**Stacker crane for long goods: product brief**

**Who needs it and why**
- Steel stockholders and fabricators keep bar, tube and profile in cantilever racks on both sides of an aisle. Forklifts need wide aisles and damage long bundles.
- We build a rail-bound stacker crane to order, each for one customer's store: 12 a year.

**What it handles**
- Bundles 6 to 10 m long, up to 1 m wide and 0.5 m high.
- Up to 5 t, and never more than 0.5 t per metre.
- Shelf levels from 1.5 to 6.7 m above the floor.
- Bundle centre set down 1.7 m from the aisle's centreline, on either side.

**Pace**
- Travel at 70 m/min, lifting at 18 m/min with full load.
- 50 full-height lifts and lowerings an hour with full load.

**Room and interfaces**
- Clear aisle width: 2.2 m.
- Crane length along the aisle: 18 m at most.
- First aisle section: 29 m of concrete floor, track ends included, with at least 7.5 m of travel. Longer aisles must be possible.
- The rack carries an overhead guide rail on the aisle's centreline, 70 mm wide, lower edge 10.87 m above the floor. It takes sideways force only.
- Mass with the first section's track: 26 t at most.
- Supply: 400 V three-phase, 64 kW of installed motors.

**Safety and service**
- No single failure in the lifting drive may let the load fall.
- Overrunning any end of travel must end in a controlled stop.
- Goods that stick out of the bundle must be noticed before the crane moves.
- Safe access to the working parts at the top.
- EN 528 for the crane, ISO 14122 for access.

**Environment**
- Dry, unheated hall with metal dust, 5 to 35 °C.

## Design

## What the bundle asks of the crane

The payload weighs 49 kN. I allow 68 kN for the lifting carriage with its load handling, so the hoist must hold 117 kN. Set down at the full reach of 1.93 m, the payload tips the crane with 49 × 1.93 = 95 kN·m. The floor rail can't resist that alone, but the rack's guide rail can. With 10.7 m between the two rails, it takes 95 / 10.7 = 9 kN.

## A mast at each end

A single mast at one end would have the centre of a 10 m bundle at least 5.5 m away. That is 270 kN·m from the payload alone, or 170 kN on guide rollers 1.6 m apart. With a mast at each end the ropes carry the weight, and the rollers mainly take the tipping moment.

The masts stand 13.1 m apart. This leaves 11.11 m between the light-grid posts, half a metre beyond each end of the longest bundle. The wheels sit outside the masts, and the crane is 16.3 m long.

Each mast is a welded box of 660 × 406 mm, with walls of 9.5 and 12.7 mm. Half the tipping moment, 47 kN·m, gives 16 MPa in the plain section. A top beam and a bottom beam close the frame.

## Getting down to the lowest shelf

The bottom beam's top is 712 mm above the floor. A carriage 870 mm deep riding above it, with 277 mm of fork on top, would start at 1.86 m before any clearance. So two plate girders straddle the beam, and each end of the carriage has a tunnel for it. The fork tops then start at 1.287 m.

With the forks fully out, one girder takes 49 × 2.86 / 1.86 = 75 kN. It sags about 5 mm if its ends are treated as hinged.

## Five forks, two stages each

Four forks would leave a centred 6 m bundle on only two. Five at 2350 mm put three under it, and leave 300 mm of a 10 m bundle beyond the outer ones.

A single slide must stay near 2 m long to run in the aisle. Out by 1.7 m, it overlaps its base by 0.3 m, and one tonne puts 9.8 × 1.0 / 0.3 = 33 kN on its front support. The two-stage fork holds its middle slide on rollers 700 mm apart. That gives 9.8 × 1.7 / 0.7 = 24 kN even at 1.93 m.

The middle slide is milled from wear-resistant bar at 450 HB, because the track rollers run directly in it. The tracks flare at their ends to take up returning rollers. A rack drives this slide, and two leaf chains double its stroke for the top slide. One 4 kW gearmotor turns all five pinions through line shafts, so the forks stay together. It gives 11.3 kN at the racks. Accelerating 5 t at 0.3 m/s² takes 3 kN of that, and the rest is for rolling drag.

## One drum keeps the carriage level

Two hoists would avoid a rope across the crane, but the control would have to keep a 12 m carriage level. One drum winds both ropes equally. The far rope crosses beside the top beam, so it is longer and stretches more. Threaded anchors level the carriage, but exactly for one load only.

Four falls carry 117 / 4 = 29 kN each. The 16 mm ropes should break at about 180 kN, an estimated safety factor of six, to be confirmed by their certificates. They run over 500 mm sheaves and a 400 mm drum.

Lifting at 20 m/min needs 117 × 0.333 = 39 kW, so I choose 45 kW. Through 46:1 it gives 124 kN at the carriage. The brake holds 800 × 46 / 0.2 × 2 = 368 kN. A barrel coupling takes up misalignment between gearbox and drum.

## When the hoist fails or overruns

Each end has its own governor, which trips at 0.5 m/s, and a safety gear of 95 kN on the guide bar. Together they slow the loaded carriage at (190 − 117) / 11.9 = 6 m/s².

At the top the spinning rotor matters more than the load. An estimated 0.5 kg·m² at 460 rad per metre of lift acts like 106 t. With the loaded carriage that is ½ × 118 × 0.333² = 6.5 kJ. Rubber can't absorb this in the room under the governor wheels, so each mast has a hydraulic buffer of 3.4 kJ with 50 mm of stroke.

## Wheels, rail and travel

The loaded crane weighs up to 26 t, about 128 kN a wheel. On the rail head's 44 mm flat, a 710 mm wheel has 128,000 / (710 × 44) = 4.1 N/mm² of projected area. The wheels have no flanges. Rollers steer on the rail head, and hooks under it prevent derailing.

Both wheels are driven, by 7.5 kW each. They give 10.6 kN, and accelerating 26 t at 0.3 m/s² takes 7.8 kN. Installed power is 45 + 15 + 4 = 64 kW.

## Building twelve a year

That volume doesn't repay casting patterns, so the main structure is S355 plate and hollow section, cut and welded. Our saw takes 6 m, so long members are butt-welded. Welded flanges aren't flat enough to set a 9 m mast plumb, so each bolt has a 3 mm shim pack. Mast feet are dowelled once plumb.

Accuracy is machined only where needed. The seats for the wheel-bearing bosses are milled in line after welding, and sheave-pin holes are bored after welding. Wheels are flame-cut from C45, then hardened and ground on the tread. Axles are 42CrMo4. Gearmotors, bearings, sheaves, ropes, buffers, safety gear and the grooved drum sleeve are bought.

## Power and signals

A conductor line beside the rail suits any aisle length. The cabinet stands behind the far mast, and an energy chain feeds the carriage from there. Lowering the loaded carriage 50 times an hour returns 117 × 6.15 × 50 / 3600 = 10 kW, so a 12 kW resistor stands on the cabinet's roof. Laser sensors measure travel. Light grids at the carriage's corners watch along both long sides of the bundle, from the fork tops up. High on each end of the carriage, an arm holds a laser scanner that looks down across the aisle, 0.1 m beyond the longest bundle. The scanners are in series with the forks' centre sensors, and without that signal the crane doesn't travel.

## Erection and service

Track comes first, then the bottom frame, propped upright. The carriage is lowered over the bottom beam onto its buffers before the masts go up. Roller blocks, forks, hoist, heads and top beam follow, then the ropes. The props stay until the top rollers are set to the rack's rail.

Each mast has a ladder and a railed platform at 8.85 m. The drum is 3.5 m below, so hoist work needs a mobile platform.

## Check against the brief

- **Payload, 5 t at 0.5 t/m:** missed for many bundles. Each fork is rated at 1 t. A centred bundle shorter than 9.2 m lies on only three forks, so it may weigh 3 t at most; at 9 m the brief asks for 4.5 t. A 10 m bundle may weigh 5 t only if it is stiff enough to load all five forks equally. A limp one puts about 0.5 × 2.35 = 1.18 t on an inner fork, so its limit is to be set by a load test. The forks must be made stronger: just under 9.2 m, a bundle puts 4.6 / 3 = 1.5 t on each of three, even if shared equally. Their size has to be worked out for limp bundles too, and the hoist has only 7 kN left for extra weight.
- **Bundle size:** met. There is 11.11 m between the posts, and the grids watch to 600 mm above the forks. The top slides, 1.8 m long, take the width of 1 m.
- **Goods that stick out:** partly missed. The grids notice them sideways. Their lowest beams lie level with the fork tops, as beams 23 mm higher would pass over flat bars. The grids can't see the bundle's ends, so the two laser scanners watch just beyond the longest bundle. Thin bars can still slip past both, and nothing watches the ends of shorter bundles. How to notice these has to be worked out.
- **Shelf levels:** met. The fork tops work from 1.29 to 7.44 m, and the shelves lie at 1.5 to 6.7 m.
- **Reach:** met, 1.93 m each way for the 1.7 m asked.
- **Speeds:** travel met, 80 m/min for 70. Lifting is rated at 20 m/min for 18, but isn't shown with full load: the hoist has only 6% of force in hand, on an allowed carriage weight. That weight and the losses in gears and sheaves have to be worked out before release.
- **Duty:** braking power met, 10 of 12 kW. Motor heating is to be tested.
- **Aisle width and crane length:** met, 1.96 m of 2.2 m and 16.3 m of 18 m.
- **First section:** met, 26.2 m of 29 m over the stops, with 8.6 m of travel for 7.5 m. More rail extends it.
- **Guide rail:** met. Eccentric rollers are set to its 70 mm, and its lower edge at 10.87 m is 18 mm above their seats.
- **Mass:** met. The budget is 21 t, and the pieces, track included, add up to about 23 t of the 26 t allowed.
- **Supply:** met, 400 V and 64 kW.
- **Falling load:** covered by the safety gears, to be tested.
- **Overrun at the top:** to be tested. A brake delay of 0.2 s takes 67 mm and stopping about 20, out of 90 mm. Pushed home, the buffers leave 11 mm under the governor wheels. A late torque cut-off could briefly overload the 19 kN·m coupling: 80 kN on each buffer gives up to (117 + 160) / 2 × 0.2 = 28 kN·m. A stronger one must be chosen, unless the cut-off is shown to come in time.
- **Overrun at the bottom:** to be tested. Once the carriage lands, the ropes go slack, so the four rubber buffers take ½ × 11.9 × 0.333² + 117 × 0.03 = 4.2 kJ of their 6.4 kJ.
- **Overrun of the forks:** missed so far. Steel stops end the stroke, and the drive has a slip clutch. But the bundle brings ½ × 5 × 0.667² = 1.1 kJ, and the stops have no give. How to slow or cushion the slides first must be settled before release.
- **Overrun in travel:** the 18 kJ buffers cover 70% of full speed (11 kJ), not full speed (23 kJ). The distance sensors must slow the crane first, which is to be tested.
- **Access:** partly missed. The platforms serve the outer side of the heads. The governors and rope anchors are on the inner side, about 1 m beyond the railing, and like the hoist they need a mobile platform. So do the inner sheaves, 0.8 m beyond it on the side away from the ladder. Each railed platform must go on along the mast's ladder side until governors and rope anchors are within reach, with a self-closing hatch over the ladder. The hatch's climbing room, a way to the inner sheaves, and how to keep the carriage and its energy chain clear of the platform and anyone on it, have to be worked out. The ladders' lowest rung is 1.29 m above the floor, so steps must be added below it.
- **EN 528, ISO 14122, dust and temperature:** to be assessed on the first crane.

## Open points

The model that follows doesn't have these yet, and all of them hold up its release:
- stronger forks
- a way to notice thin bars, and goods that stick out of a shorter bundle's ends
- platforms that reach governors, rope anchors and inner sheaves, and steps up to the ladders
- a way to slow or cushion the forks before their steel stops
- proof that the hoist lifts the full load, with the carriage's weight and the losses worked out
- a stronger drum coupling, or proof that the torque is cut off in time

design.py (build123d, millimetres) builds the pieces and their assembly, and ends with product, the parts list, where each made piece names the folder of its shop programs. Its other words: bodies: what moves as one, the first standing still; joins: how the copies of a body hold; joints: a tree, each at 0 in the pose drawn; stops: copies that meet at the end of a range; couples: gears, screws, belts and cables; cables: drawn only; order: each copy with the way it comes from, and how far; show: about six seconds of the product at work; stands: false if it is held, hung or bolted down; mounted: what a wall, door or bench holds; carries: the load of its use; yearly: how many are made in a year; spec: the ratings, loads, sizes and flows of such a product; drives: what moves each axis; tools: tool points with their payload; tolerances: datums, sizes and fits that matter, by piece. Part 1 of 6:

FILE: design.py
"""Double-mast stacker crane for long goods: 5 t, 13.1 m between the masts, five telescopic forks.

In the sizes, x runs along the rail and y across the aisle; hall() turns the whole so that the rail runs along +y.
Each end of the crane has a frame of its own, with its origin on the floor under the mast's axis and "a" pointing
to the middle of the crane; the far end mirrors the near one.
"""
import functools
import math
from collections import defaultdict

from build123d import *


# Plate and wall thicknesses, as stocked
T3, T5, T6, T8, T10, T13, T16, T19, T25, T32, T102 = 3.04, 4.76, 6.35, 7.94, 9.53, 12.7, 15.88, 19.05, 25.4, 31.75, 101.6
THIN_WALL = 3
PITCH = {3: 0.5, 4: 0.7, 6: 1, 8: 1.25, 10: 1.5, 12: 1.75, 16: 2, 20: 2.5, 24: 3, 30: 1.5}
STUD_PITCH = 1.5  # the track rollers' studs have fine threads
CLEAR = {3: 3.2, 4: 4.5, 6: 6.6, 8: 9, 10: 11, 12: 13.5, 16: 17.5, 20: 22, 24: 26}
HEX_HEAD = {8: (13, 5.3), 10: (16, 6.4), 12: (18, 7.5), 16: (24, 10), 20: (30, 12.5), 24: (36, 15)}  # across flats, height
CAP_HEAD = {3: (5.5, 2.5), 4: (7, 3), 6: (10, 5), 10: (16, 8), 12: (18, 10), 16: (24, 14)}  # diameter, key
NUTS = {8: (13, 6.8), 16: (24, 14.8), 20: (30, 18), 24: (36, 21.5), 30: (46, 25.6)}  # across flats, height
GLAND, GLAND_PITCH, GLAND_H = 20, 1.5, 26
LEAD_IN = 1
SHIM, SHIM_W = 3, 60  # a pack of leaves at each bolt of the welded flanges: they plumb the masts, square the wheels and fit the top beam in

# Track: rail of 50 kg/m. The aisle's rail goes on beyond the two lengths drawn
RAIL_TOP, RAIL_H, RAIL_HEAD, RAIL_FOOT, RAIL_WEB, RAIL_LEN = 230, 152, 70, 132, 15.5, 12500
RAIL_START, RAIL_SEAT = -10000, RAIL_TOP - RAIL_H
RAIL_STOPS = (RAIL_START - 20, RAIL_START + 2 * RAIL_LEN + 20)
SOLE_PITCH, SOLE_COUNT, SOLE_ANCHOR_Y, CLIP_H = 625, 40, 105, 26
LINE_Y, LINE_Z, LINE_W, LINE_H, LINE_WALL, LINE_SLOT = 168, 95, 56, 50, 5, 10  # conductor line behind the rail, its slot downward
STOP_W, STOP_L, STOP_FACE, STOP_TOP, STOP_NOSE, STOP_ANCHORS = 400, 500, 240, 1100, 60, (380, 320)  # rail stops
AISLE_BOX, AISLE_BOX_Z, GROUND_Z = (160, 120, 80), 900, 700  # on the far stop: the gate's box; the ground's data link and stop button

# Masts
SPAN, MAST_A, MAST_Y, MAST_HALF = 13100, 660.4, 406.4, 4500
FACE_A, SIDE_Y = MAST_A / 2, MAST_Y / 2
FOOT_TOP = 907
MAST_Z = FOOT_TOP + SHIM + T32
MAST_LEVELS = (MAST_Z + MAST_HALF / 2, MAST_Z + 1.5 * MAST_HALF)  # middles of the lower and the upper plates
HEAD_Z = MAST_Z + 2 * MAST_HALF + T25
FLANGE_Y, FLANGE_IN, FLANGE_OUT = 290, 400, -560
MAST_BOLTS = [(a, s * 250) for a in (-470, -250, -125, 0, 125, 250) for s in (-1, 1)]
MAST_DOWELS, DOWEL_D, DOWEL_L = [(340, -250), (-520, 100)], 16, 60
HEAD_BOLTS = [(a, s * 250) for a in (-285, -95, 95, 285) for s in (-1, 1)]
BULKHEADS = [500 + 1000 * k for k in range(9)]
GUIDE_Y, GUIDE_A, GUIDE_SCREWS, GUIDE_SINK = 76.2, 63.5, [500 * k for k in range(-4, 5)], 28
GUIDE_FACE, GUIDE_STRIP = FACE_A + GUIDE_A, 12.7
FLAG_W, FLAG_LEN, FLAG_PITCH, FLAG_SCREWS = 38.1, 600, 900, 400
END_FLAGS = [(115, 1800), (115, 2420), (215, 8700)]  # a and z: they mark the slow zones at the lift's ends
FLAGS = [(0, z + FLAG_PITCH * k) for z in MAST_LEVELS for k in range(-2, 3)][1:] + END_FLAGS
DUCT_Z, DUCT_TOP, DUCT_W, DUCT_H, DUCT_A, CLIP_A, CLIP_Z = 2410, 6100, 100, 60, -280, -210, (-650, 1850)
CONDUIT_D, CONDUIT_A = 25, -255
RISER, RISER_A, RISER_Z = (101.6, 50.8), 275, (1500, 5750)  # cable duct beside each ladder
UPPER_RISER, UPPER_RISER_A, UPPER_RISER_Z = 38.1, 300, (6150, 9500)
HATCH_Z, HATCH_W, HATCH_H, HATCH_D, HATCH_PORT = 2200, 270, 450, 70, (60, 44)  # the port's rise, and its hole in the mast
HATCH_BOLTS = [(s * 110, z) for z in (-200, 0, 200) for s in (-1, 1)]
LADDER_Y, LADDER_A, LADDER_W, LADDER_Z, RUNG, RUNG_PITCH = 375, -75, 430, 1170, 28, 280  # 200 from the rungs' front to the mast, ISO 14122-4
LADDER_LEVELS, STRINGER = (1550, 3650, 5750, 7850, 9600), (25, 60)

# Bottom frame
JOINT_A, JOINT_Z, JOINT_TOP = -650, 170, 1070
JOINT_BOLTS = [(s * 248, z) for z in (230, 420, 610, 800, 990) for s in (-1, 1)]
FOOT_OUT, FOOT_FLOOR, FOOT_ROOF = JOINT_A + T32, 250, FOOT_TOP - T32
FOOT_IN = FLANGE_IN - T19
FOOT_RIB_A, FOOT_RIB_Z = 62.5, 345
TIE_Z, TIE_H, TIE_LEN = 255, 457.2, (SPAN - 2 * FLANGE_IN) / 3  # the bottom beam lies between the girders
TIE_TOP = TIE_Z + TIE_H
OUTRIGGER_A, OUTRIGGER_Y, OUTRIGGER_Z, OUTRIGGER_TOP = -350, 660, 90, 420
COLLECTOR_A, TOW_Y, TOW_Z, TOW_W = -180, 250, 65, 60
SUPPLY_A, SUPPLY_Y, SUPPLY_PORT = -230, 340, 60  # the supply cable rises through an outrigger's stay
TRAY_W, TRAY_H, TRAY_Z = 152.4, 50.8, 620  # cable tray behind the bottom beam

# Wheel boxes
WHEEL_A, WHEEL_D, WHEEL_HOLES, WHEEL_HOLE_D = -1050, 710, 215, 125
AXLE_Z, AXLE_D, AXLE_ENDS, AXLE_KEY = RAIL_TOP + WHEEL_D / 2, 100, (-183, 580), (28, 16, 10)  # key: width, height, depth in the shaft
WHEEL_BORE, AXLE_THREAD = AXLE_D + 1, 40  # the bearing seats pass freely through the wheel
BOX_OUT, BOX_IN, BOX_TOP = -1470, JOINT_A - SHIM - T32, 1040
BOX_END = BOX_OUT - T19
BOSS_D, BOSS_SPIGOT, BOSS_PLAY, BOSS_IN, BOSS_OUT, BOSS_CIRCLE = 330, 240, 0.15, 105, SIDE_Y + 45, 284
BOSS_SCREWS = [(BOSS_CIRCLE / 2 * math.sin(k * math.pi / 3), BOSS_CIRCLE / 2 * math.cos(k * math.pi / 3)) for k in range(6)]
BEARING_D, BEARING_W, BEARING_Y, BEARING_FLOAT = 180, 55, 130, 5  # BS2-2220: the blind side's is located, the drive side's floats
SLEEVE_D, SLEEVE_BORE, SEAL_D, SEAL_W = 115, AXLE_D + 0.15, 140, 12
COVER_D, COVER_T, COVER_CIRCLE, COVER_RECESS = 226, 12, 204, 162
COVER_SCREWS = [(COVER_CIRCLE / 2 * math.cos(k * math.pi / 3), COVER_CIRCLE / 2 * math.sin(k * math.pi / 3)) for k in range(6)]
SHOE_Z, SHOE_OUT, SHOE_Y = 236, -1590, 260  # the plate that carries the rail rollers
SHOE_TOP, RAIL_ROLLER_A = SHOE_Z + T32, -1535
ROLLER_D, ROLLER_W, ROLLER_STUD, ROLLER_STUD_L, ROLLER_SHANK = 90, 37, 30, 63, 31  # NUKR 90
RAIL_PLAY, HOOK_SCREWS = 0.7, (45, 120)  # the rail's head is rolled within 0.5
RAIL_ROLLER_Y = RAIL_HEAD / 2 + RAIL_PLAY + ROLLER_D / 2
BUFFER_D, BUFFER_L, BUFFER_Z = 200, 200, 470  # on the rail stops: 11 kJ at 70% of full speed
BROW, BROW_LAND = (76.2, 101.6), 8  # the land takes the weld round the brow's end
TORQUE_LUG = (-300, 345)  # from the axle
TRAVEL_Y, LUG_W = 430, 60
METER_A, METER_BEAM, METER_SCREWS = -1390, 980, 100  # the distance sensor looks out of the end plate's window

# Heads and top beam
HEAD_OUT, HEAD_IN, HEAD_NOSE, HEAD_H, NOSE_H, CHEEK_Y = -465, 535, 875, 840, 760, -340
SHEAVE_A, SHEAVE_Z, SHEAVE_R, SHEAVE_RIM, SHEAVE_W, ROPE_D = (-315, 425), 498, 250, 272, 50, 16
PIN_D, RACE_W, RACE_D, SHEAVE_BEARING = 60, 61.6, 78, (95, 46)  # SL04 5012
PIN_PLAY, PIN_THREAD, SPACER_BORE = 0.03, 26, PIN_D + 0.3
SPACER_W, LANES = 20.5, [-SIDE_Y - 10.3 - 20.7 * k for k in range(6)]  # places along a head pin: a spacer fills one, a sheave three
SHEAVE_LANES = {1: ((1, 4), (4,)), -1: ((1,), (3,))}  # near and far head, outer and inner pin: no rope leaves a groove at over 4 degrees, ISO 16625
GUARD_R, GUARD_LEAN = SHEAVE_RIM + 10, math.radians(10)  # bolts 4 off the rims keep a slack rope in its groove
HEAD_GUARDS = [(a + s * GUARD_R * math.sin(GUARD_LEAN), SHEAVE_Z + GUARD_R * math.cos(GUARD_LEAN)) for a, s in zip(SHEAVE_A, (-1, 1))]
FALL_A = SHEAVE_A[1] + SHEAVE_R
TAKE_UP, ANCHOR_TIP, ANCHOR_BODY = 180, 110, 300  # a rope anchor's rod below and above the head's underside: it raises its end of the carriage by 79, or lowers it by 22
KEEPER_SCREWS = [(-62, 40), (62, 40), (0, -74)]
HEAD_RIBS = (-200, 270)
BEAM_Y, BEAM_H, BEAM_Z, BEAM_FLANGE = 304.8, 558.8, 440, (430, 770)
BEAM_A, BEAM_PORT = HEAD_NOSE + T32 + SHIM + T25, (800, 100)  # the stop circuit enters the nose here
BEAM_BOLTS = [(s * 182, 128 * (k - 2.5)) for k in range(6) for s in (-1, 1)]
TOP_RAIL, TOP_PLAY, TOP_ROLLER_D, TOP_ROLLER_H, ECCENTRIC = 70, 1, 200, 70, 3  # the top rail belongs to the rack; each roller is set to it within 3
TOP_ROLLER_Y, TOP_ROLLER_Z = (TOP_RAIL + TOP_ROLLER_D) / 2 + TOP_PLAY, HEAD_H + T13 + T32
DERAIL_A, DERAIL_GAP = 170, 8
GOVERNOR_A, GOVERNOR_Y, GOVERNOR_Z, GOVERNOR_R, GOVERNOR_W, GOVERNOR_ROPE = 620, -25, -237, 210, 70, 8
GOVERNOR_GLANDS = [(55, 100), (-55, 100)]  # from the governor's axis

# Platforms
DECK_TOP, DECK_OUT, DECK_SIDES, DECK_TUBE, RAIL_TUBE, RAILING_H = 8850, -1060, (-560, 850), 50.8, 38.1, 1100
DECK_Z, RAILING_TOP = DECK_TOP - T3 - DECK_TUBE, DECK_TOP + RAILING_H
DECK_IN, DECK_MID, DECK_W = -FACE_A - T19, sum(DECK_SIDES) / 2, DECK_SIDES[1] - DECK_SIDES[0]
DECK_L, TOE_H, KNEE_D, KNEE_WALL, KNEE_Z = DECK_IN - DECK_OUT, 127, 19.05, 2, (9290, 9600)
DECK_BOLTS = [(y, z) for y in (-130, 60) for z in (80, 150)]
DECK_BACK_H, DECK_BACK_T, DECK_BACK_DROP = 177.8, T19, 50
ROPE_HOLE, KERB_W, SPLICE_W = (-640, -535, -330, -50), 30, 100  # a from and to, y from and to
KERB_BOLTS = [(a + s * KERB_W / 2, y) for a, s in zip(ROPE_HOLE[:2], (-1, 1)) for y in ROPE_HOLE[2:]]
REAR_A, GATE_POST_Y = DECK_IN - DECK_BACK_T - RAIL_TUBE / 2, 260  # the railing returns to the mast on one side, and has a gate on the ladder's
GATE_OPENING, GATE_TUBE, GATE_GAP, HINGE_D, HINGE_H, HINGE_LEAF = (GATE_POST_Y + RAIL_TUBE / 2, DECK_SIDES[1] - RAIL_TUBE), 25.4, 10, 20, 60, 16
GATE_A, GATE_Y, GATE_FOOT, HINGE_Z = REAR_A - T6, GATE_OPENING[1] - HINGE_LEAF, KNEE_Z[0] - GATE_TUBE / 2, (9370, 9850)

# Hoist
DRUM_A, DRUM_Z, DRUM_R, DRUM_ENDS, DRUM_FLANGE_D, BARREL_D, GROOVE_PITCH = -840, 5360, 200, (-340, 260), 440, 355.6, 18
BARREL_LEN, BARREL_Y = DRUM_ENDS[1] - DRUM_ENDS[0] - T19 - T25, (sum(DRUM_ENDS) + T19 - T25) / 2
OUTPUT_D, OUTPUT_KEY, STUB_D, STUB_BAR, DISC_Y = 110, (28, 16, 10), 70, 120.65, DRUM_ENDS[0] + 210  # the stub stands in the tail flange and an inner disc
HUB_D, HUB_ENDS, COUPLING_D, COUPLING_T, COUPLING_SPIGOT, COUPLING_CIRCLE = 170, (-160, 45), 340, 20, 240, 290  # barrel coupling
COUPLING_BOLTS = [(COUPLING_CIRCLE / 2 * math.cos(k * math.pi / 8), COUPLING_CIRCLE / 2 * math.sin(k * math.pi / 8)) for k in range(1, 16, 2)]
HUB_BORE = OUTPUT_D - 0.07  # 0.09 tight on the m6 shaft
HOIST_Y, HOIST_BEAM, HOIST_ENDS = 515, (101.6, 558.8), (-325, 750)
PAD_A = -FACE_A - HOIST_BEAM[0] - T32
FOOT_BOLTS = [(s * 205, z) for z in (-220, 200, 390) for s in (-1, 1)]
PLATE_Y = HOIST_ENDS[0] - T25
PLATE_BOLTS = [(a, z) for a in (325, 390) for z in (-220, 220)]  # from the drum's axis
PLATE_DOWELS = [(357, s * 150) for s in (-1, 1)]
UNIT_BOLTS = [(a, z) for a in (-75, 75) for z in (-75, 75)]
CRADLE_OUT, CRADLE_ARMS, CRADLE_DROP, CRADLE_SCREWS = -1140, (-295, 270, 700), 130, (-405, -357)
HANGER_BOLTS = [(-95, -235), (270, -235)]  # from the drum's axis

# Carriage
GIRDER_X, GIRDER_KINK, GIRDER_Z, GIRDER_TOP = 5890, 3850, 140, 1010
GIRDER_Y, GIRDER_FLANGE, WEB_Y = 970.5, 190.5, 880
WEB_SEAMS, WEB_HOLE_D = (0, 2350, 4700, GIRDER_X), 300
WEB_HOLES = [(425, 585), (1275, 585), (1965, 585), (2800, 585), (3665, 585), (5130, 645)]
RIBS, CROSS_BEAMS, CROSS_BEAM = (880, 1700, 2350, 3140), (880, 2350, 3140, 4700), (152.4, 203.2)
UPRIGHT_A = 420
SADDLE_A = POST_A = SPAN / 2 - GIRDER_X  # each cheek of an upright stands over a face of its saddle
SADDLE_Z, SADDLE_TOP, TUNNEL_TOP, TUNNEL_Y = 265, 1520, 990, (600, 480)
GIRDER_SLOPE = math.atan2(SADDLE_Z - GIRDER_Z, GIRDER_X - GIRDER_KINK)
POST_Y, UPRIGHT_TOP, WINDOW_Y, WINDOW_TOP, YOKE_H = (290, 470), 3130, 740, 2440, 228.6
POST_TOP, STRIP_W = UPRIGHT_TOP - T25, POST_A - UPRIGHT_A - 2 * T8
BLOCK_A, BLOCK_Y, BLOCK_BOLTS = (381, 600), 140, [(a, s * 110) for a in (480, 570) for s in (-1, 1)]
BLOCK_LEVELS = (SADDLE_TOP + T25, UPRIGHT_TOP)
SIDE_PLAY, FACE_PLAY = 0.25, 1.5  # the load bows each mast by about 1
SIDE_ROLLER_Y, ROLLER_RISE = GUIDE_Y / 2 + SIDE_PLAY + ROLLER_D / 2, 20  # the face roller's stud passes over the side rollers'
FACE_ROLLER_A, FACE_ROLLER_Y, BLOCK_SLOT = GUIDE_FACE + FACE_PLAY + ROLLER_D / 2, 45, (500, -57)
BLOCK_HOLE, BLOCK_WASHER, BLOCK_SET = 26, (17, 40, 6), 5  # the block is set to the guide within 5 each way
JACK_A, JACK_H, JACK_SCREWS = (UPRIGHT_A + BLOCK_A[1]) / 2, 50.8, (-60, 60)
LOWER_SHEAVE_Z, SHEAVE_BOX = 2050, (-235, 120)
SHEAVE_GAP, CARRIAGE_GUARDS = RACE_W + 1, [(s * GUARD_R / math.sqrt(2), -GUARD_R / math.sqrt(2)) for s in (-1, 1)]
CATCH_Z, CATCH_BOLTS = 2325, [(y, z) for y in (-75, 75) for z in (-75, 75)]
CURTAIN_X, CURTAIN_Y, CURTAIN_H, CURTAIN_SCREWS, CURTAIN_FIELD = 5600, 930, 920, 140, (277, 877)  # the lowest beam is level with the fork tops, and passes the ends of the drawn-in top slides
LIFT, LIFT_STOP, LIFT_STOP_PLATE = 6215, (420, 105), (150, 130)
STOP_BUFFER, STOP_STROKE, STOP_FLANGE = (64, 225), 50, (90, 16)  # pushed home, the top buffers keep the roller blocks 11 under the governor wheels
PLUNGER_ROD, PLUNGER_HEAD, STOP_BOLTS = 25, (60, 35), [(x, y) for x in (-35, 35) for y in (-35, 35)]
STOP_BODY = STOP_BUFFER[1] - STOP_STROKE - PLUNGER_HEAD[1]
LIFT_STOP_SHIFT, LIFT_STOP_Z = 15, UPRIGHT_TOP + T102 + LIFT + STOP_BUFFER[1]  # the plate reaches over to the mast's corner
LIMITS, CAM_W, CAM_Z, SWITCH_Y = (-25, 6175), 38.1, (2350, 2450), 167  # the lift works from 0 to 6150; a cam trips the final limits between there and the buffers
SWITCH_LEVELS = [z + limit for z, limit in zip(CAM_Z, LIMITS)]
SEAT_A, SEAT_TOP, TENSION_Z, TENSION_R = 620, TIE_TOP + T25, 835, 80
SEAT_BUFFER, SEAT_POST, SEAT_POSTS = (160, 63), (101.6, 150), [(SEAT_A - 35, s * 140) for s in (-1, 1)]
LEVEL_SENSOR = (-228, 2430)  # y and z: it looks along the mast's flank at the flags
SCANNER = (1380, -380, 3000)  # the end scanner's foot: it looks down 100 beyond the longest bundle, and its arm keeps clear of the ropes

# Forks
FORKS, FORK_LEN, TOP_LEN, FORK_STROKE = [2350 * k for k in range(-2, 3)], 1960, 1800, 1930  # fully out, the top slide stands 50 clear of the carriage
FORK_SEAT, FORK_SEAT_Y, FORK_BOLT_X, FORK_BOLT_Y = (300, 170), 865, 125, 930
SLIDE_W, SLIDE_H, SLIDE_LEN, TRACK_X, TRACK_Z, TRACK_W = 114.3, 139.7, 1580, 33, 34.75, 47.2
FLARE, FLARE_L = 2.5, 25  # floor and flanks of each track open toward its ends, and take up the rollers and side guides that come back
FORK_ROLLER_D, FORK_ROLLER_W, FORK_STUD, FORK_STUD_L, FORK_SHANK = 47, 25.6, 20, 40.5, 19.5  # NUKR 47: 14 kN on the front ones, fully out
BASE_ROLLERS, TOP_ROLLERS, SIDE_GUIDES = (230, 580, 930), (230, 580, 860), (310, 730)  # each way from the middle
GUIDE_D, GUIDE_L, GUIDE_NOSE, GUIDE_PLAY = 16, 60, (13, 6, 2), 0.2  # nose: diameter, length, cone
CHEEK_X, CHEEK_T = TRACK_X + 2 + FORK_ROLLER_W, 22.225  # the rollers' ends keep 2 off the floor, whatever the welding leaves
CHEEK_OUT, BASE_CHEEK_H, TOP_CHEEK_H, TOP_W = CHEEK_X + CHEEK_T, 146.05, 82.55, 203.2
MODULE, TEETH, BACKLASH, PINION_W, RACK_W = 3, 24, 0.15, 25, 25.4
SHAFT_Z, SHAFT_D, SHAFT_LEN, SHAFT_KEY, SHAFT_KEY_X = 42, 35, 480, (10, 8, 5), 200
RACK_Z = SHAFT_Z + MODULE * TEETH / 2
SLIDE_Z = RACK_Z - MODULE + RACK_W + SLIDE_H / 2
CHEEK_GAP = SLIDE_Z - T13 - BASE_CHEEK_H  # from the slide's middle to the edge of each cheek
TOP_Z = SLIDE_Z + CHEEK_GAP + TOP_CHEEK_H
RACK_SCREWS = [MODULE * math.pi * 23 * (k - 3.5) for k in range(8)]  # each in the middle of a tooth
TONGUE_L, TONGUE_SCREW_Z, PULLEY_Y = 130, 35, 875
CHAIN_R, CHAIN_X, CHAIN_D, ANCHOR_Y = 78, 21.5, 10, 860
STOP_SCREW, SLIDE_STOP_L = 600, 30  # a screw's head on each flank of the middle slide stops the base one way, and the top slide the other
SLIDE_STOP_Y = STOP_SCREW - FORK_STROKE / 2 - math.sqrt((CAP_HEAD[10][0] / 2) ** 2 - (CHEEK_GAP - T10) ** 2) - SLIDE_STOP_L / 2
LUG_X, ANCHOR_X, ANCHOR_Z = 14.5, 25, TOP_Z - SLIDE_Z - T19 / 2
ANCHOR_STUD, ANCHOR_HEAD = (35, 25), 24  # the stud before and behind its lug
PAD, CENTRE_Y, CENTRE_Z, CENTRE_FLAG = (72, 90), -450, 105, 50.8  # each fork's centre sensor looks up at a flag on its top slide
UCFL_BOLTS, LINK_X = 130, 135

# Gearmotors: half width, half length, below and above the output, gear wheel radius, output hub; stator diameter and length; cowl diameter and length
TRAVEL_GEAR, TRAVEL_MOTOR = (150, 200, 210, 420, 170, 135), (270, 290, 300, 310)
HOIST_GEAR, HOIST_MOTOR = (170, 270, 270, 450, 235, 140), (450, 500, 485, 490)
FORK_GEAR, FORK_MOTOR = (60, 100, 100, 190, 80, 55), (190, 220, 210, 210)
TRAVEL_RATIO, HOIST_RATIO, FORK_RATIO = 41, 46, 16.5
FORK_DRIVE_X, FORK_LUG, POST_D = 200, (150, -20), 50

# Electrics: the crane cabinet stands behind the far mast
CABINET, CABINET_Y, CABINET_Z, CABINET_BOLTS = (800, 1400, 400), 550, 2400, [(y, z) for y in (-330, 330) for z in (-630, 630)]
CABINET_STAND, PANEL, DOOR_DEPTH, LOUVRE_Z = 25, (720, 1320), 22, 470
FAN_D, FAN_DEPTH, FAN_SCREWS = 220, 90, [(x, y) for x in (-120, 120) for y in (-120, 120)]
DEVICES = {"Hoist inverter": ((280, 560, 300), [(-200, 320)]), "Travel inverter": ((105, 350, 260), [(20, 215), (150, 215)]),
           "Fork inverter": ((95, 280, 220), [(275, 180)]), "Link fuses": ((220, 90, 110), [(150, 560)]),
           "Main switch": ((105, 160, 100), [(-270, -480)]), "Main contactor": ((120, 170, 170), [(-270, -200)]),
           "Control breaker": ((54, 90, 75), [(-150, -250)]), "Branch breakers": ((240, 110, 100), [(150, -190)]),
           "Brake relay unit": ((180, 110, 100), [(240, -380)]), "Safety controller": ((260, 130, 130), [(-50, -520)]),
           "Power supply": ((110, 125, 125), [(150, -540)])}
RESISTOR, RESISTOR_STAND, RESISTOR_SCREWS, ROOF_PORT = (490, 380, 400), 60, [(x, y) for x in (-262, 262) for y in (-120, 120)], 36
LOOP_Y, LOOP_Z, LOOP_LANES = (325, 575), (5650, 2500), [RISER_A + 15 * k for k in range(2, -3, -1)]  # the energy chain's end on the far mast, and on the carriage
LOOP_WINDOW, LOOP_END, LOOP_SCREWS, LOOP_PLATE = (78, 35), (108, 50, 60), 132, (170, 80)
FRAME_EARTH, CARRIAGE_EARTH = -70, 390  # M8 earth bolts: y on the lower cabinet arm, a on the loop bracket
DATA_LINK = (-120, 1500)  # y and z on the far mast's back
JUNCTION, JUNCTION_Y, JUNCTION_Z, JUNCTION_SCREWS = (280, 240, 110), 340, 1340, [(y, z) for y in (-115, 115) for z in (-95, 95)]
BOARD, BOARD_SCREWS, BOARD_STAND = (200, 80, 1.6), [(x, y) for x in (-95, 95) for y in (-35, 35)] + [(x, -35) for x in (-36, -12, 12, 36)], 12
SWITCH_SCREWS, BUTTON_A, BUTTON_Z = [(-20, -27), (20, 27)], 200, 1400

X, Y, Z = Vector(1, 0, 0), Vector(0, 1, 0), Vector(0, 0, 1)
FROM_BASE = (Align.CENTER, Align.CENTER, Align.MIN)
FROM_TOP = (Align.CENTER, Align.CENTER, Align.MAX)
S355, S235, C45, CRMO, WEAR = "structural steel S355", "mild steel S235", "steel C45", "alloy steel 42CrMo4", "wear steel 450 HB"
ORANGE, GREY, DARK, BRIGHT = "#e2521f paint", "#a9adb0 paint", "#2c2d30 paint", "bright steel"
GEAR_GREY, MOTOR_GREY = "#6d7478 paint", "#4a4f53 paint"

PIECES, MIRROR = {}, {}


def piece(mirror="z", **entry):
    """Lists the piece that a make_ function builds. mirror: the axis along which it is symmetric."""
    def enter(make):
        name = make.__name__[5:].replace("_", " ").capitalize()
        PIECES[name], MIRROR[name] = entry if "bought" in entry else {"folder": make.__name__[5:], **entry}, mirror
        return functools.cache(make)
    return enter


def made(material=S355, finish=ORANGE, mirror="z", **more):
    return piece(mirror, material=material, finish=finish, **more)


def bought(name, finish, kg, material="steel", mirror="y", **more):
    return piece(mirror, bought=name, finish=finish, grams=round(1000 * kg), material=material, **more)


def stud(d, length, z=0, pitch=None):
    return {"male": True, "d": d, "pitch": pitch or PITCH[d], "from": [0, 0, z], "to": [0, 0, z - length]}


def socket(d, start, end, pitch=None):
    return {"male": False, "d": d, "pitch": pitch or PITCH[d], "from": list(start), "to": list(end)}


# ---- Features that many pieces share ----

def holes(d, points):
    """Through holes in the current sketch."""
    with Locations(*points):
        Circle(d / 2, mode=Mode.SUBTRACT)


def field(u0, u1, v0, v1, radius=0, mode=Mode.ADD):
    """A rectangle in the current sketch, by its edges."""
    with Locations(((u0 + u1) / 2, (v0 + v1) / 2)):
        RectangleRounded(u1 - u0, v1 - v0, radius, mode=mode) if radius else Rectangle(u1 - u0, v1 - v0, mode=mode)


def outline(*corners, mode=Mode.ADD):
    """A polygon in the current sketch."""
    area = sum(p[0] * q[1] - q[0] * p[1] for p, q in zip(corners, corners[1:] + corners[:1]))
    Polygon(*(corners if area > 0 else corners[::-1]), align=None, mode=mode)


def block(x0, x1, y0, y1, z0, z1, mode=Mode.ADD):
    with Locations((x0, y0, z0)):
        Box(x1 - x0, y1 - y0, z1 - z0, align=Align.MIN, mode=mode)


def rod(d, start, way, length, mode=Mode.ADD):
    with Locations(Plane(start, z_dir=way)):
        Cylinder(d / 2, length, align=FROM_BASE, mode=mode)


def bore(d, start, way, length):
    rod(d, start, way, length, Mode.SUBTRACT)


def blind_thread(d, start, way, depth):
    """A tapped hole, with its tap drill three pitches deeper."""
    bore(d, start, way, depth)
    bore(round(d - PITCH[d], 1), start, way, depth + 3 * PITCH[d])


def plate(length, width, thickness, *patterns):
    """A rectangular plate about its middle. patterns: (diameter, points)."""
    with BuildPart() as part:
        with BuildSketch():
            Rectangle(length, width)
            for d, points in patterns:
                holes(d, points)
        extrude(amount=thickness / 2, both=True)
    return part.part


def tube(width, height, wall, length):
    """A length of hollow section along z, about its middle."""
    with BuildPart() as part:
        with BuildSketch():
            RectangleRounded(width, height, 2 * wall)
            RectangleRounded(width - 2 * wall, height - 2 * wall, wall, mode=Mode.SUBTRACT)
        extrude(amount=length / 2, both=True)
    return part.part


def turned(*profile):
    """A round piece about z, from the corners (diameter, z) of its section."""
    with BuildPart() as part:
        with BuildSketch(Plane.XZ):
            outline(*[(d / 2, z) for d, z in profile])
        revolve(axis=Axis.Z)
    return part.part


def ring(inner, outer, z0, z1):
    return turned((inner, z0), (outer, z0), (outer, z1), (inner, z1))


def press_bore(d, length, lead):
    """A bore along z through the middle of the current part, with a lead-in at both ends."""
    half = (0, length / 2), (d + 2 * lead, length / 2), (d, length / 2 - lead)
    add(turned(*half, *[(across, -z) for across, z in half[::-1]]), mode=Mode.SUBTRACT)


def key_seat(key, shaft_d, z, length):
    """A closed keyway on the +x side of a shaft along z, in the current part."""
    with BuildSketch(Plane((shaft_d / 2 - key[2], 0, z), x_dir=Z, z_dir=X)) as seat:
        SlotOverall(length, key[0])
    extrude(seat.sketch, amount=2 * key[2], mode=Mode.SUBTRACT)


def hub_keyway(key, shaft_d):
    """How far from the axis a hub's keyway reaches."""
    return shaft_d / 2 - key[2] + key[1] + 0.4


def both_sides(values):
    return sorted({s * v for v in values for s in (-1, 1)})


# ---- Rail stops ----

@made()
def make_stop_base():  # its holes take the hall's M24 anchors
    return plate(STOP_L, STOP_W, T25, (CLEAR[24], [(s * STOP_ANCHORS[0] / 2, t * STOP_ANCHORS[1] / 2) for s in (-1, 1) for t in (-1, 1)]))


@made()
def make_stop_face():
    with BuildPart() as face:
        with BuildSketch():
            field(-STOP_FACE / 2, STOP_FACE / 2, -STOP_FACE / 2, STOP_TOP - BUFFER_Z)
            holes(16, [(0, 0)])
            holes(8, device_screws(AISLE_BOX, (0, AISLE_BOX_Z - BUFFER_Z)))
        extrude(amount=T25 / 2, both=True)
    return face.part


@made()
def make_stop_gusset():
    with BuildPart() as gusset:
        with BuildSketch():
            low, high, heel = BUFFER_Z - T25 - 100, BUFFER_Z - T25 + 100, 60 - STOP_L - STOP_NOSE
            outline((-STOP_NOSE, 0), (-STOP_NOSE, low - 60), (0, low), (0, high), (-100, high), (heel, 40), (heel, 0))
        extrude(amount=T19 / 2, both=True)
    return gusset.part


# ---- Bottom frame ----

@made()
def make_bottom_beam():
    return tube(MAST_Y, TIE_H, T6, TIE_LEN)


@made(S235)
def make_cable_tray():
    with BuildPart() as tray:
        with BuildSketch():
            field(-TRAY_W / 2, TRAY_W / 2, 0, TRAY_H)
            field(THIN_WALL - TRAY_W / 2, TRAY_W / 2 - THIN_WALL, THIN_WALL, TRAY_H, mode=Mode.SUBTRACT)
        extrude(amount=TIE_LEN / 2, both=True)
    return tray.part


@made()
def make_foot_bulkhead():
    return plate(MAST_Y + 24, FOOT_ROOF - FOOT_FLOOR + 10, T19, (150, [(0, -50)]))


@made()
def make_foot_side():
    with BuildPart() as side:
        with BuildSketch():
            field(FOOT_OUT, FOOT_IN, 0, FOOT_ROOF - JOINT_Z)
        extrude(amount=T13 / 2, both=True)
    return side.part


@made()
def make_foot_rib():
    top = FOOT_ROOF - FOOT_RIB_Z
    with BuildPart() as rib:
        with BuildSketch():
            outline((SIDE_Y, 0), (SIDE_Y + 15, 0), (FLANGE_Y, top - 40), (FLANGE_Y, top), (SIDE_Y, top))
        extrude(amount=T13 / 2, both=True)
    return rib.part


@made()
def make_foot_floor():
    with BuildPart() as floor:
        with BuildSketch():
            field(FOOT_OUT, FOOT_IN, T13 - SIDE_Y, SIDE_Y - T13)
        extrude(amount=T13 / 2, both=True)
    return floor.part


@made()
def make_foot_diaphragm():  # under the mast's outer wall
    return plate(MAST_Y - 2 * T13, FOOT_ROOF - FOOT_FLOOR - T13, T13, (150, [(0, 0)]))


@made()
def make_foot_top():
    with BuildPart() as top:
        with BuildSketch():
            field(FOOT_OUT, FLANGE_IN, -FLANGE_Y, FLANGE_Y)
            holes(CLEAR[24], MAST_BOLTS)
            holes(DOWEL_D, MAST_DOWELS)
        extrude(amount=T32 / 2, both=True)
    return top.part


def joint_flange(hole):
    """The flange between foot and wheel box, notched over the rail."""
    with BuildPart() as flange:
        with BuildSketch():
            field(-FLANGE_Y, FLANGE_Y, 0, JOINT_TOP - JOINT_Z)
            field(-90, 90, -40, FOOT_FLOOR - JOINT_Z, 20, Mode.SUBTRACT)
            holes(hole, [(y, z - JOINT_Z) for y, z in JOINT_BOLTS])
        extrude(amount=T32 / 2, both=True)
    return flange.part


@made()
def make_foot_flange():
    return joint_flange(24)


@made()
def make_outrigger():
    top, knee = FOOT_ROOF - OUTRIGGER_Z, OUTRIGGER_TOP - OUTRIGGER_Z
    with BuildPart() as outrigger:
        with BuildSketch():
            outline((SIDE_Y, JOINT_Z - OUTRIGGER_Z), (240, 0), (OUTRIGGER_Y, 0), (OUTRIGGER_Y, knee), (400, knee + 40), (FLANGE_Y, top), (SIDE_Y, top))
        extrude(amount=T25 / 2, both=True)
    return outrigger.part


STAY_A, STAY_Z = OUTRIGGER_A + T25 / 2, JOINT_Z + T13


@made()
def make_outrigger_stay():
    with BuildPart() as stay:
        with BuildSketch():
            outline((0, SIDE_Y), (420, SIDE_Y), (420, SIDE_Y + 30), (30, OUTRIGGER_Y), (0, OUTRIGGER_Y))
            holes(SUPPLY_PORT, [(SUPPLY_A - STAY_A, SUPPLY_Y)])
        extrude(amount=T13 / 2, both=True)
    return stay.part


@made()
def make_towing_arm():
    with BuildPart() as arm:
        with BuildSketch():
            field(-TOW_W / 2, TOW_W / 2, -20, STAY_Z - T13 / 2 - TOW_Z)
            holes(CLEAR[10], [(0, 0)])
        extrude(amount=T10 / 2, both=True)
    return arm.part


@made()
def make_buffer_seat():
    return plate(400, 400, T25, (12, [(s * 180, GOVERNOR_Y + s * 45) for s in (-1, 1)]))


@made(mirror="y")
def make_buffer_post():
    with BuildPart() as post:
        Cylinder(SEAT_POST[0] / 2, SEAT_POST[1], align=FROM_TOP)
        blind_thread(16, (0, 0, 0), -Z, PIN_THREAD + 2)
    return post.part


# ---- Wheel boxes ----

@made()
def make_wheel_box_flange():
    return joint_flange(CLEAR[24])


@made()
def make_wheel_box_side():
    with BuildPart() as side:
        with BuildSketch():
            corners = (BOX_OUT, SHOE_TOP), (-1210, SHOE_TOP), (-950, JOINT_Z), (BOX_IN, JOINT_Z), (BOX_IN, BOX_TOP), (BOX_OUT, BOX_TOP)
            outline(*[(a - WHEEL_A, z - AXLE_Z) for a, z in corners])
            holes(BOSS_SPIGOT, [(0, 0)])
            holes(12, BOSS_SCREWS)
        extrude(amount=T19 / 2, both=True)
    return side.part


@made()
def make_wheel_box_end():
    with BuildPart() as end:
        with BuildSketch():
            field(-SIDE_Y, SIDE_Y, SHOE_TOP - AXLE_Z, BOX_TOP - AXLE_Z)
            field(-70, 70, 180, 420, 15, Mode.SUBTRACT)
        extrude(amount=T19 / 2, both=True)
    return end.part


@made()
def make_wheel_box_top():
    with BuildPart() as top:
        with BuildSketch():
            field(BOX_END - WHEEL_A, BOX_IN - WHEEL_A, -SIDE_Y, SIDE_Y)
            holes(8, [(METER_A - WHEEL_A, s * METER_SCREWS / 2) for s in (-1, 1)])
            holes(GLAND, [(METER_A - WHEEL_A, 0)])
        extrude(amount=T13 / 2, both=True)
    return top.part


@made()
def make_roller_shoe():
    with BuildPart() as shoe:
        with BuildSketch():
            field(SHOE_OUT - RAIL_ROLLER_A, -1225 - RAIL_ROLLER_A, -SHOE_Y, SHOE_Y)
            field(-1420 - RAIL_ROLLER_A, 400, -75, 75, 20, Mode.SUBTRACT)  # the wheel goes in from below
            holes(ROLLER_STUD, [(0, s * RAIL_ROLLER_Y) for s in (-1, 1)])
        extrude(amount=T32 / 2, both=True)
        for y in both_sides(HOOK_SCREWS):
            blind_thread(12, (SHOE_OUT - RAIL_ROLLER_A, y, 0), X, 24)
    return shoe.part


@made()
def make_shoe_gusset():
    with BuildPart() as gusset:
        with BuildSketch():
            outline((0, 0), (SHOE_Y - SIDE_Y, 0), (SHOE_Y - SIDE_Y, 15), (15, 110), (0, 110))
        extrude(amount=T13 / 2, both=True)
    return gusset.part


@made()
def make_rail_hook():  # reaches under the rail's head and sweeps it; set 1.5 clear with the crane's weight on the wheels
    level = SHOE_Z + T32 / 2
    with BuildPart() as hook:
        with BuildSketch():
            corners = (18, 150), (90, 150), (145, 225), (145, 275), (18, 275), (18, 235), (42, 235), (42, 197.8), (18, 189.9)
            outline(*[(y, z - level) for y, z in corners])
            holes(CLEAR[12], [(y, 0) for y in HOOK_SCREWS])
        extrude(amount=T19 / 2, both=True)
    return hook.part


@made()
def make_brow():
    return tube(*BROW, T6, SIDE_Y + TRAVEL_Y - LUG_W / 2 - T25)


@made()
def make_torque_plate():  # it closes the brow's end, and is welded to it all round
    with BuildPart() as torque:
        with BuildSketch():
            back, top = BOX_END - BROW_LAND - WHEEL_A, BOX_TOP + T13 + BROW[1] + BROW_LAND - AXLE_Z
            outline((back, top), (back, 180), (-340, 180), (-255, 300), (-255, 400), (back + BROW[0] + 2 * BROW_LAND, top))
            holes(24, [TORQUE_LUG])
        extrude(amount=T25 / 2, both=True)
    return torque.part


BOSS_SHOULDER, BEARING_OUT = BEARING_Y - BEARING_FLOAT, BEARING_Y + BEARING_W


@made(mirror="y")
def make_bearing_boss():  # bolted into holes that are milled in line after welding
    spigot = BOSS_SPIGOT - BOSS_PLAY
    with BuildPart() as boss:
        add(turned((SEAL_D, BOSS_IN), (spigot - 2 * LEAD_IN, BOSS_IN), (spigot, BOSS_IN + LEAD_IN), (spigot, SIDE_Y), (BOSS_D, SIDE_Y), (BOSS_D, BOSS_OUT - 4), (BOSS_D - 8, BOSS_OUT),
                   (BEARING_D + 2 * LEAD_IN, BOSS_OUT), (BEARING_D, BOSS_OUT - LEAD_IN), (BEARING_D, BOSS_SHOULDER), (SEAL_D, BOSS_SHOULDER)))
        for x, y in COVER_SCREWS:
            blind_thread(10, (x, y, BOSS_OUT), -Z, 20)
        with Locations(*[(x, y, BOSS_OUT) for x, y in BOSS_SCREWS]):
            CounterSinkHole(CLEAR[12] / 2, GUIDE_SINK / 2, BOSS_OUT - SIDE_Y, 90)
    return boss.part


COVER_SPIGOT, COVER_FLOOR, COVER_TOP = BEARING_D - 0.06, BOSS_OUT - 4, BOSS_OUT + COVER_T


def bearing_cover(play, opening):
    """play: between its spigot and the bearing's outer ring; opening: the seat of a shaft seal, or 0."""
    foot = BEARING_OUT + play
    with BuildPart() as cover:
        add(turned((COVER_RECESS, foot), (COVER_SPIGOT - 2 * LEAD_IN, foot), (COVER_SPIGOT, foot + LEAD_IN), (COVER_SPIGOT, BOSS_OUT), (COVER_D, BOSS_OUT),
                   (COVER_D, COVER_TOP - 1), (COVER_D - 2, COVER_TOP), (opening, COVER_TOP), (opening, COVER_FLOOR), (COVER_RECESS, COVER_FLOOR)))
        with Locations(*[(x, y, COVER_TOP) for x, y in COVER_SCREWS]):
            Hole(CLEAR[10] / 2, COVER_T)
    return cover.part


@made(C45, "zinc steel", "y")
def make_blind_cover():
    return bearing_cover(0.3, 0)


@made(C45, "zinc steel", "y")
def make_drive_cover():
    return bearing_cover(BEARING_FLOAT, SEAL_D)


def wheel_face(stock=0):
    """stock: what is left on the tread."""
    with BuildSketch() as face:
        Circle(WHEEL_D / 2 + stock)
        with PolarLocations(WHEEL_HOLES, 6):
            Circle(WHEEL_HOLE_D / 2, mode=Mode.SUBTRACT)
    return face.sketch


@made(C45, "blackened steel")
def make_wheel():
    face = wheel_face()
    with BuildPart() as wheel:
        extrude(face, amount=T102 / 2, both=True)
        press_bore(WHEEL_BORE, T102, LEAD_IN)
        block(0, hub_keyway(AXLE_KEY, WHEEL_BORE), -AXLE_KEY[0] / 2, AXLE_KEY[0] / 2, -T102 / 2, T102 / 2, Mode.SUBTRACT)
    return wheel.part


WHEEL_KEY_L, DRIVE_KEY_L, SEAT_L = 90, 180, 100
AXLE_SEATS = [(0, WHEEL_BORE, WHEEL_KEY_L), (TRAVEL_Y, AXLE_D, DRIVE_KEY_L)]  # place, diameter and length of each key
TRAVEL_HUB = (TRAVEL_Y - TRAVEL_GEAR[0] - 8, TRAVEL_Y + TRAVEL_GEAR[0] + 8)


def axle_section():
    """Wheel seat r6, bearing seats m6, gearbox seat h6. The lathe takes 500, so the axle is ground from bar of nearly its size, and sleeves and end plates stand for its shoulders."""
    seat, journal, tail, nose, (start, end), half, step = WHEEL_BORE + 0.06, AXLE_D + 0.02, AXLE_D - 0.02, AXLE_D - 0.25, AXLE_ENDS, SEAT_L / 2, BEARING_OUT + 3
    return [(nose, start), (journal, start + 2), (journal, -half), (seat, 3 - half), (seat, half - 3), (journal, half), (journal, step), (tail, step), (tail, end - 2), (nose, end)]


@made(CRMO, BRIGHT, "y")
def make_axle():
    with BuildPart() as axle:
        add(turned((0, AXLE_ENDS[0]), *axle_section(), (0, AXLE_ENDS[1])))
        for z, d, length in AXLE_SEATS:
            key_seat(AXLE_KEY, d, z, length)
        for z, way in zip(AXLE_ENDS, (Z, -Z)):
            blind_thread(20, (0, 0, z), way, AXLE_THREAD)
    return axle.part


def sleeve(start, end):
    return turned((SLEEVE_BORE, start), (SLEEVE_D, start), (SLEEVE_D, end - 2), (SLEEVE_D - 4, end), (SLEEVE_BORE, end))


@made(C45, BRIGHT, "y")
def make_axle_sleeve():
    return sleeve(T102 / 2, BEARING_Y)


@made(C45, BRIGHT, "y")
def make_drive_sleeve():
    return sleeve(BEARING_OUT, TRAVEL_HUB[0])


@made(S355, "zinc steel")
def make_axle_plate():  # one at each end: they clamp bearings, sleeves, wheel and gearbox hub together
    return ring(CLEAR[20], SLEEVE_D, -T19 / 2, T19 / 2)


# ---- Masts ----

def clip_levels():
    return [level + z for level in MAST_LEVELS for z in CLIP_Z]


FLANK_SCREWS = [(a, z + s * FLAG_SCREWS / 2) for a, z in FLAGS for s in (-1, 1)] + [(CLIP_A, z) for z in clip_levels()]


def mast_flank(level):
    return plate(MAST_A, MAST_HALF, T10, (8, [(a, z - level) for a, z in FLANK_SCREWS if abs(z - level) < MAST_HALF / 2]))


@made()
def make_mast_side():
    return plate(MAST_A, MAST_HALF, T10)


@made()
def make_mast_flank():
    return mast_flank(MAST_LEVELS[0])


@made()
def make_upper_flank():
    return mast_flank(MAST_LEVELS[1])


@made()
def make_mast_back():
    return plate(MAST_Y - 2 * T10, MAST_HALF, T13)


@made()
def make_lower_back():
    level = HATCH_Z - MAST_LEVELS[0]
    return plate(MAST_Y - 2 * T10, MAST_HALF, T13, (8, [(y, level + z) for y, z in HATCH_BOLTS]), (HATCH_PORT[1], [(0, level + HATCH_PORT[0])]))


@made()
def make_mast_front():
    return plate(MAST_Y - 2 * T10, MAST_HALF, T13, (12, [(0, z) for z in GUIDE_SCREWS]))


@made()
def make_mast_bulkhead():
    with BuildPart() as bulkhead:
        with BuildSketch():
            Rectangle(MAST_A - 2 * T13, MAST_Y - 2 * T10)
            RectangleRounded(MAST_A - 180, MAST_Y - 170, 80, mode=Mode.SUBTRACT)
        extrude(amount=T6 / 2, both=True)
    return bulkhead.part


@made()
def make_mast_foot():
    with BuildPart() as foot:
        with BuildSketch():
            field(FLANGE_OUT, FLANGE_IN, -FLANGE_Y, FLANGE_Y)
            RectangleRounded(MAST_A - 140, MAST_Y - 140, 80, mode=Mode.SUBTRACT)
            holes(CLEAR[24], MAST_BOLTS)
            holes(DOWEL_D, MAST_DOWELS)
        extrude(amount=T32 / 2, both=True)
    return foot.part


@made()
def make_mast_cap():
    with BuildPart() as cap:
        with BuildSketch():
            Rectangle(MAST_A + 40, 2 * FLANGE_Y)
            RectangleRounded(MAST_A - 140, MAST_Y - 140, 80, mode=Mode.SUBTRACT)
            holes(CLEAR[20], HEAD_BOLTS)
        extrude(amount=T25 / 2, both=True)
    return cap.part


@made(WEAR, "steel", "y")
def make_guide_bar():  # the side rollers press on it with 930 MPa
    with BuildPart() as bar:
        Box(GUIDE_Y, MAST_HALF, GUIDE_A, align=FROM_BASE)
        with Locations(*[(0, y, GUIDE_A) for y in GUIDE_SCREWS]):
            CounterSinkHole(CLEAR[12] / 2, GUIDE_SINK / 2, GUIDE_A, 90)
    return bar.part


@made()
def make_guide_strip():  # welded against the aligned guide bar: it takes the side rollers' 35 kN off the screws
    return plate(GUIDE_STRIP, MAST_HALF, T6)


@made(S235, "zinc steel", "y")
def make_level_flag():
    with BuildPart() as flag:
        with BuildSketch(Plane.XZ):
            outline((-24, 0), (FLAG_W - 24, 0), (FLAG_W - 24, THIN_WALL), (THIN_WALL - 24, THIN_WALL), (THIN_WALL - 24, FLAG_W), (-24, FLAG_W))
        extrude(amount=FLAG_LEN / 2, both=True)
        for s in (-1, 1):
            bore(CLEAR[8], (0, s * FLAG_SCREWS / 2, 0), Z, THIN_WALL)
    return flag.part


@made()
def make_mast_doubler():
    return plate(HATCH_W, HATCH_H, T6, (HATCH_D, [(0, HATCH_PORT[0])]), (CLEAR[8], HATCH_BOLTS))


@made()
def make_ladder_bracket():
    reach = LADDER_Y - SIDE_Y
    with BuildPart() as bracket:
        with BuildSketch():
            outline((-reach, -50), (30, -30), (30, 30), (-reach, 50))
            holes(CLEAR[10], [(0, 0)])
        extrude(amount=T10 / 2, both=True)
    return bracket.part

@made()
def make_lift_stop():
    axis = LIFT_STOP[0] - FACE_A - LIFT_STOP_PLATE[0] / 2
    return plate(*LIFT_STOP_PLATE, T25, (10, [(axis + x, y - LIFT_STOP_SHIFT) for x, y in STOP_BOLTS]))


@made()
def make_lift_stop_gusset():  # it stands over the buffer's axis, and reaches up to the mast cap
    reach, height = LIFT_STOP_PLATE[0] - 10, HEAD_Z - LIFT_STOP_Z - 2 * T25
    with BuildPart() as gusset:
        with BuildSketch():
            outline((0, 0), (reach, 0), (reach, 15), (15, height), (0, height))
        extrude(amount=T13 / 2, both=True)
    return gusset.part


@made()
def make_switch_pad():
    return plate(*PAD, T8, (4, SWITCH_SCREWS))


@made()
def make_platform_pad():
    return plate(MAST_Y - 40, DECK_BACK_H, T19, (16, [(y, z - DECK_BACK_H / 2) for y, z in DECK_BOLTS]))


@made()
def make_cabinet_arm():
    with BuildPart() as arm:
        with BuildSketch():
            field(-CABINET_Y - 150, CABINET[0] / 2 - 20, -60, 60)
            holes(12, {(y, 0) for y, _ in CABINET_BOLTS})
            holes(8, [(FRAME_EARTH - CABINET_Y, 0)])
        extrude(amount=T19 / 2, both=True)
    return arm.part


@made(S235)
def make_riser():
    return tube(*RISER, THIN_WALL, RISER_Z[1] - RISER_Z[0])


@made(S235)
def make_upper_riser():
    return tube(UPPER_RISER, UPPER_RISER, THIN_WALL, UPPER_RISER_Z[1] - UPPER_RISER_Z[0])


def loop_plate(a1, y0, *patterns):
    """Carries one end of the energy chain, about its middle; it reaches to a1 and y0."""
    with BuildPart() as part:
        with BuildSketch():
            field(-LOOP_PLATE[0] / 2, a1, y0, LOOP_PLATE[1] / 2)
            RectangleRounded(*LOOP_WINDOW, 6, mode=Mode.SUBTRACT)
            for d, points in ((6, [(s * LOOP_SCREWS / 2, 0) for s in (-1, 1)]), *patterns):
                holes(d, points)
        extrude(amount=T10 / 2, both=True)
    return part.part


@made()
def make_loop_arm():
    return loop_plate(LOOP_PLATE[0] / 2, SIDE_Y + RISER[1] - LOOP_Y[0])


# ---- Heads and top beam ----

def pin_holes():
    return [(a, SHEAVE_Z) for a in SHEAVE_A]


def keeper_holes(pins):
    return [(a + u, z + v) for a, z in pins for u, v in KEEPER_SCREWS]


@made()
def make_head_base():
    with BuildPart() as base:
        with BuildSketch():
            outline((HEAD_OUT, CHEEK_Y), (HEAD_IN, CHEEK_Y), (HEAD_IN, -SIDE_Y), (HEAD_NOSE, -SIDE_Y), (HEAD_NOSE, SIDE_Y), (FALL_A + 90, FLANGE_Y + 10), (HEAD_OUT, FLANGE_Y + 10))
            holes(20, HEAD_BOLTS)
            holes(CLEAR[24], [(FALL_A, SHEAVE_R)])
            holes(120, [(0, 0)])
        extrude(amount=T32 / 2, both=True)
    return base.part


def head_side(*patterns):
    with BuildPart() as side:
        with BuildSketch():
            outline((HEAD_OUT, T32), (HEAD_NOSE, T32), (HEAD_NOSE, NOSE_H), (HEAD_IN, NOSE_H), (HEAD_IN, HEAD_H), (HEAD_OUT, HEAD_H))
            for d, points in patterns:
                holes(d, points)
        extrude(amount=T13 / 2, both=True)
    return side.part


@made()
def make_head_side():
    return head_side((GLAND, [BEAM_PORT]))


@made()
def make_head_web():  # small holes hold it down for boring
    return head_side((PIN_D, pin_holes()), (CLEAR[6], keeper_holes(pin_holes())))


@made()
def make_head_cheek():
    with BuildPart() as cheek:
        with BuildSketch():
            field(HEAD_OUT, HEAD_IN, T32, HEAD_H)
            holes(PIN_D, pin_holes())
            holes(12, keeper_holes(pin_holes()) + HEAD_GUARDS)
        extrude(amount=T13 / 2, both=True)
    return cheek.part


@made()
def make_head_rib():
    return plate(25, HEAD_H - T32, T13)


@made()
def make_head_end():
    with BuildPart() as end:
        with BuildSketch():
            field(T13 - SIDE_Y, SIDE_Y - T13, T32, HEAD_H)
            field(-130, 70, 250, 590, 15, Mode.SUBTRACT)
        extrude(amount=T13 / 2, both=True)
    return end.part


@made()
def make_head_top():
    with BuildPart() as top:
        with BuildSketch():
            field(HEAD_OUT, HEAD_IN, CHEEK_Y, SIDE_Y)
        extrude(amount=T13 / 2, both=True)
    return top.part


@made()
def make_head_step():
    return plate(MAST_Y - 2 * T13, HEAD_H - NOSE_H + 60, T13)


@made()
def make_nose_top():
    return plate(HEAD_NOSE - HEAD_IN, MAST_Y, T13)


@made()
def make_head_flange():
    return plate(*BEAM_FLANGE, T32, (20, BEAM_BOLTS), (120, [(0, 0)]))


@made()
def make_beam_flange():
    return plate(*BEAM_FLANGE, T25, (CLEAR[20], BEAM_BOLTS), (120, [(0, 0)]))


@made()
def make_top_beam():
    return tube(BEAM_Y, BEAM_H, T8, SPAN / 2 - BEAM_A)


@made()
def make_top_roller_seat():
    return plate(120, MAST_Y - 30, T32, (24, [(0, s * TOP_ROLLER_Y) for s in (-1, 1)]))


@made()
def make_derail_stop():  # its horns catch the top rail if a roller fails
    throat, top = TOP_RAIL / 2 + DERAIL_GAP, T32 + TOP_ROLLER_H
    with BuildPart() as stop:
        with BuildSketch():
            outline((-130, 0), (130, 0), (80, top), (-80, top))
            field(-throat, throat, 18, 2 * top, 10, Mode.SUBTRACT)
        extrude(amount=T25 / 2, both=True)
    return stop.part


@made()
def make_governor_cheek():
    with BuildPart() as cheek:
        with BuildSketch():
            Circle(150)
            field(-150, 150, 0, -GOVERNOR_Z)
            holes(CLEAR[24], [(0, 0)])
            holes(GLAND, GOVERNOR_GLANDS)
        extrude(amount=T13 / 2, both=True)
    return cheek.part


@made(S235, "zinc steel")
def make_keeper_plate():
    with BuildPart() as keeper:
        with BuildSketch() as face:
            outline(*[(1.75 * u, 1.75 * v) for u, v in KEEPER_SCREWS])
            fillet(face.vertices(), 22)
            holes(CLEAR[12], KEEPER_SCREWS)
            holes(CLEAR[16], [(0, 0)])
        extrude(amount=T10 / 2, both=True)
    return keeper.part


def sheave_pin(length):
    d = PIN_D - PIN_PLAY
    with BuildPart() as pin:
        add(turned((0, -length), (d - 4, -length), (d, 2 - length), (d, -LEAD_IN), (d - 2 * LEAD_IN, 0), (0, 0)))
        blind_thread(16, (0, 0, 0), -Z, PIN_THREAD)
    return pin.part


@made(CRMO, BRIGHT, "y")
def make_head_pin():
    return sheave_pin(-CHEEK_Y - SIDE_Y + T13 + 6)


@made(CRMO, BRIGHT, "y")
def make_carriage_pin():
    return sheave_pin(SHEAVE_GAP + 2 * T19 + 6)


@made(S355, "zinc steel")
def make_sheave_spacer():
    return ring(SPACER_BORE, RACE_D, -SPACER_W / 2, SPACER_W / 2)


# ---- Platforms ----

@made(S235)
def make_deck_back():  # level with the floor under the gate
    with BuildPart() as back:
        with BuildSketch():
            field(*DECK_SIDES, -DECK_BACK_DROP, DECK_BACK_H)
            field(*GATE_OPENING, DECK_TOP - DECK_Z, 2 * DECK_BACK_H, 20, Mode.SUBTRACT)
            holes(CLEAR[16], DECK_BOLTS)
        extrude(amount=DECK_BACK_T / 2, both=True)
    return back.part


@made(S235)
def make_deck_front():
    return tube(DECK_TUBE, DECK_TUBE, THIN_WALL, DECK_W)


@made(S235)
def make_deck_joist():
    return tube(DECK_TUBE, DECK_TUBE, T5, DECK_L - DECK_BACK_T - DECK_TUBE)


@made(S235)
def make_deck_plate():
    with BuildPart() as deck:
        with BuildSketch():
            field(DECK_OUT, DECK_IN - DECK_BACK_T, *DECK_SIDES)
            field(*ROPE_HOLE, 30, Mode.SUBTRACT)
            holes(CLEAR[8], KERB_BOLTS)
        extrude(amount=T3 / 2, both=True)
    return deck.part


@made(S235)
def make_rope_kerb():
    with BuildPart() as kerb:
        with BuildSketch():
            field(*[edge + s * KERB_W for edge, s in zip(ROPE_HOLE, (-1, 1, -1, 1))], 15)
            field(*ROPE_HOLE, 30, Mode.SUBTRACT)
            holes(8, KERB_BOLTS)
        extrude(amount=T10 / 2, both=True)
    return kerb.part


@made(S235)
def make_toe_splice():
    return plate(SPLICE_W, TOE_H, T3)


@made(S235)
def make_front_toe_board():
    return plate(DECK_W + 2 * T3, TOE_H, T3)


@made(S235)
def make_side_toe_board():
    return plate(DECK_L, TOE_H, T3)


FRONT_BAY, SIDE_BAY = (DECK_W - 3 * RAIL_TUBE) / 2, DECK_L - DECK_BACK_T - 2 * RAIL_TUBE
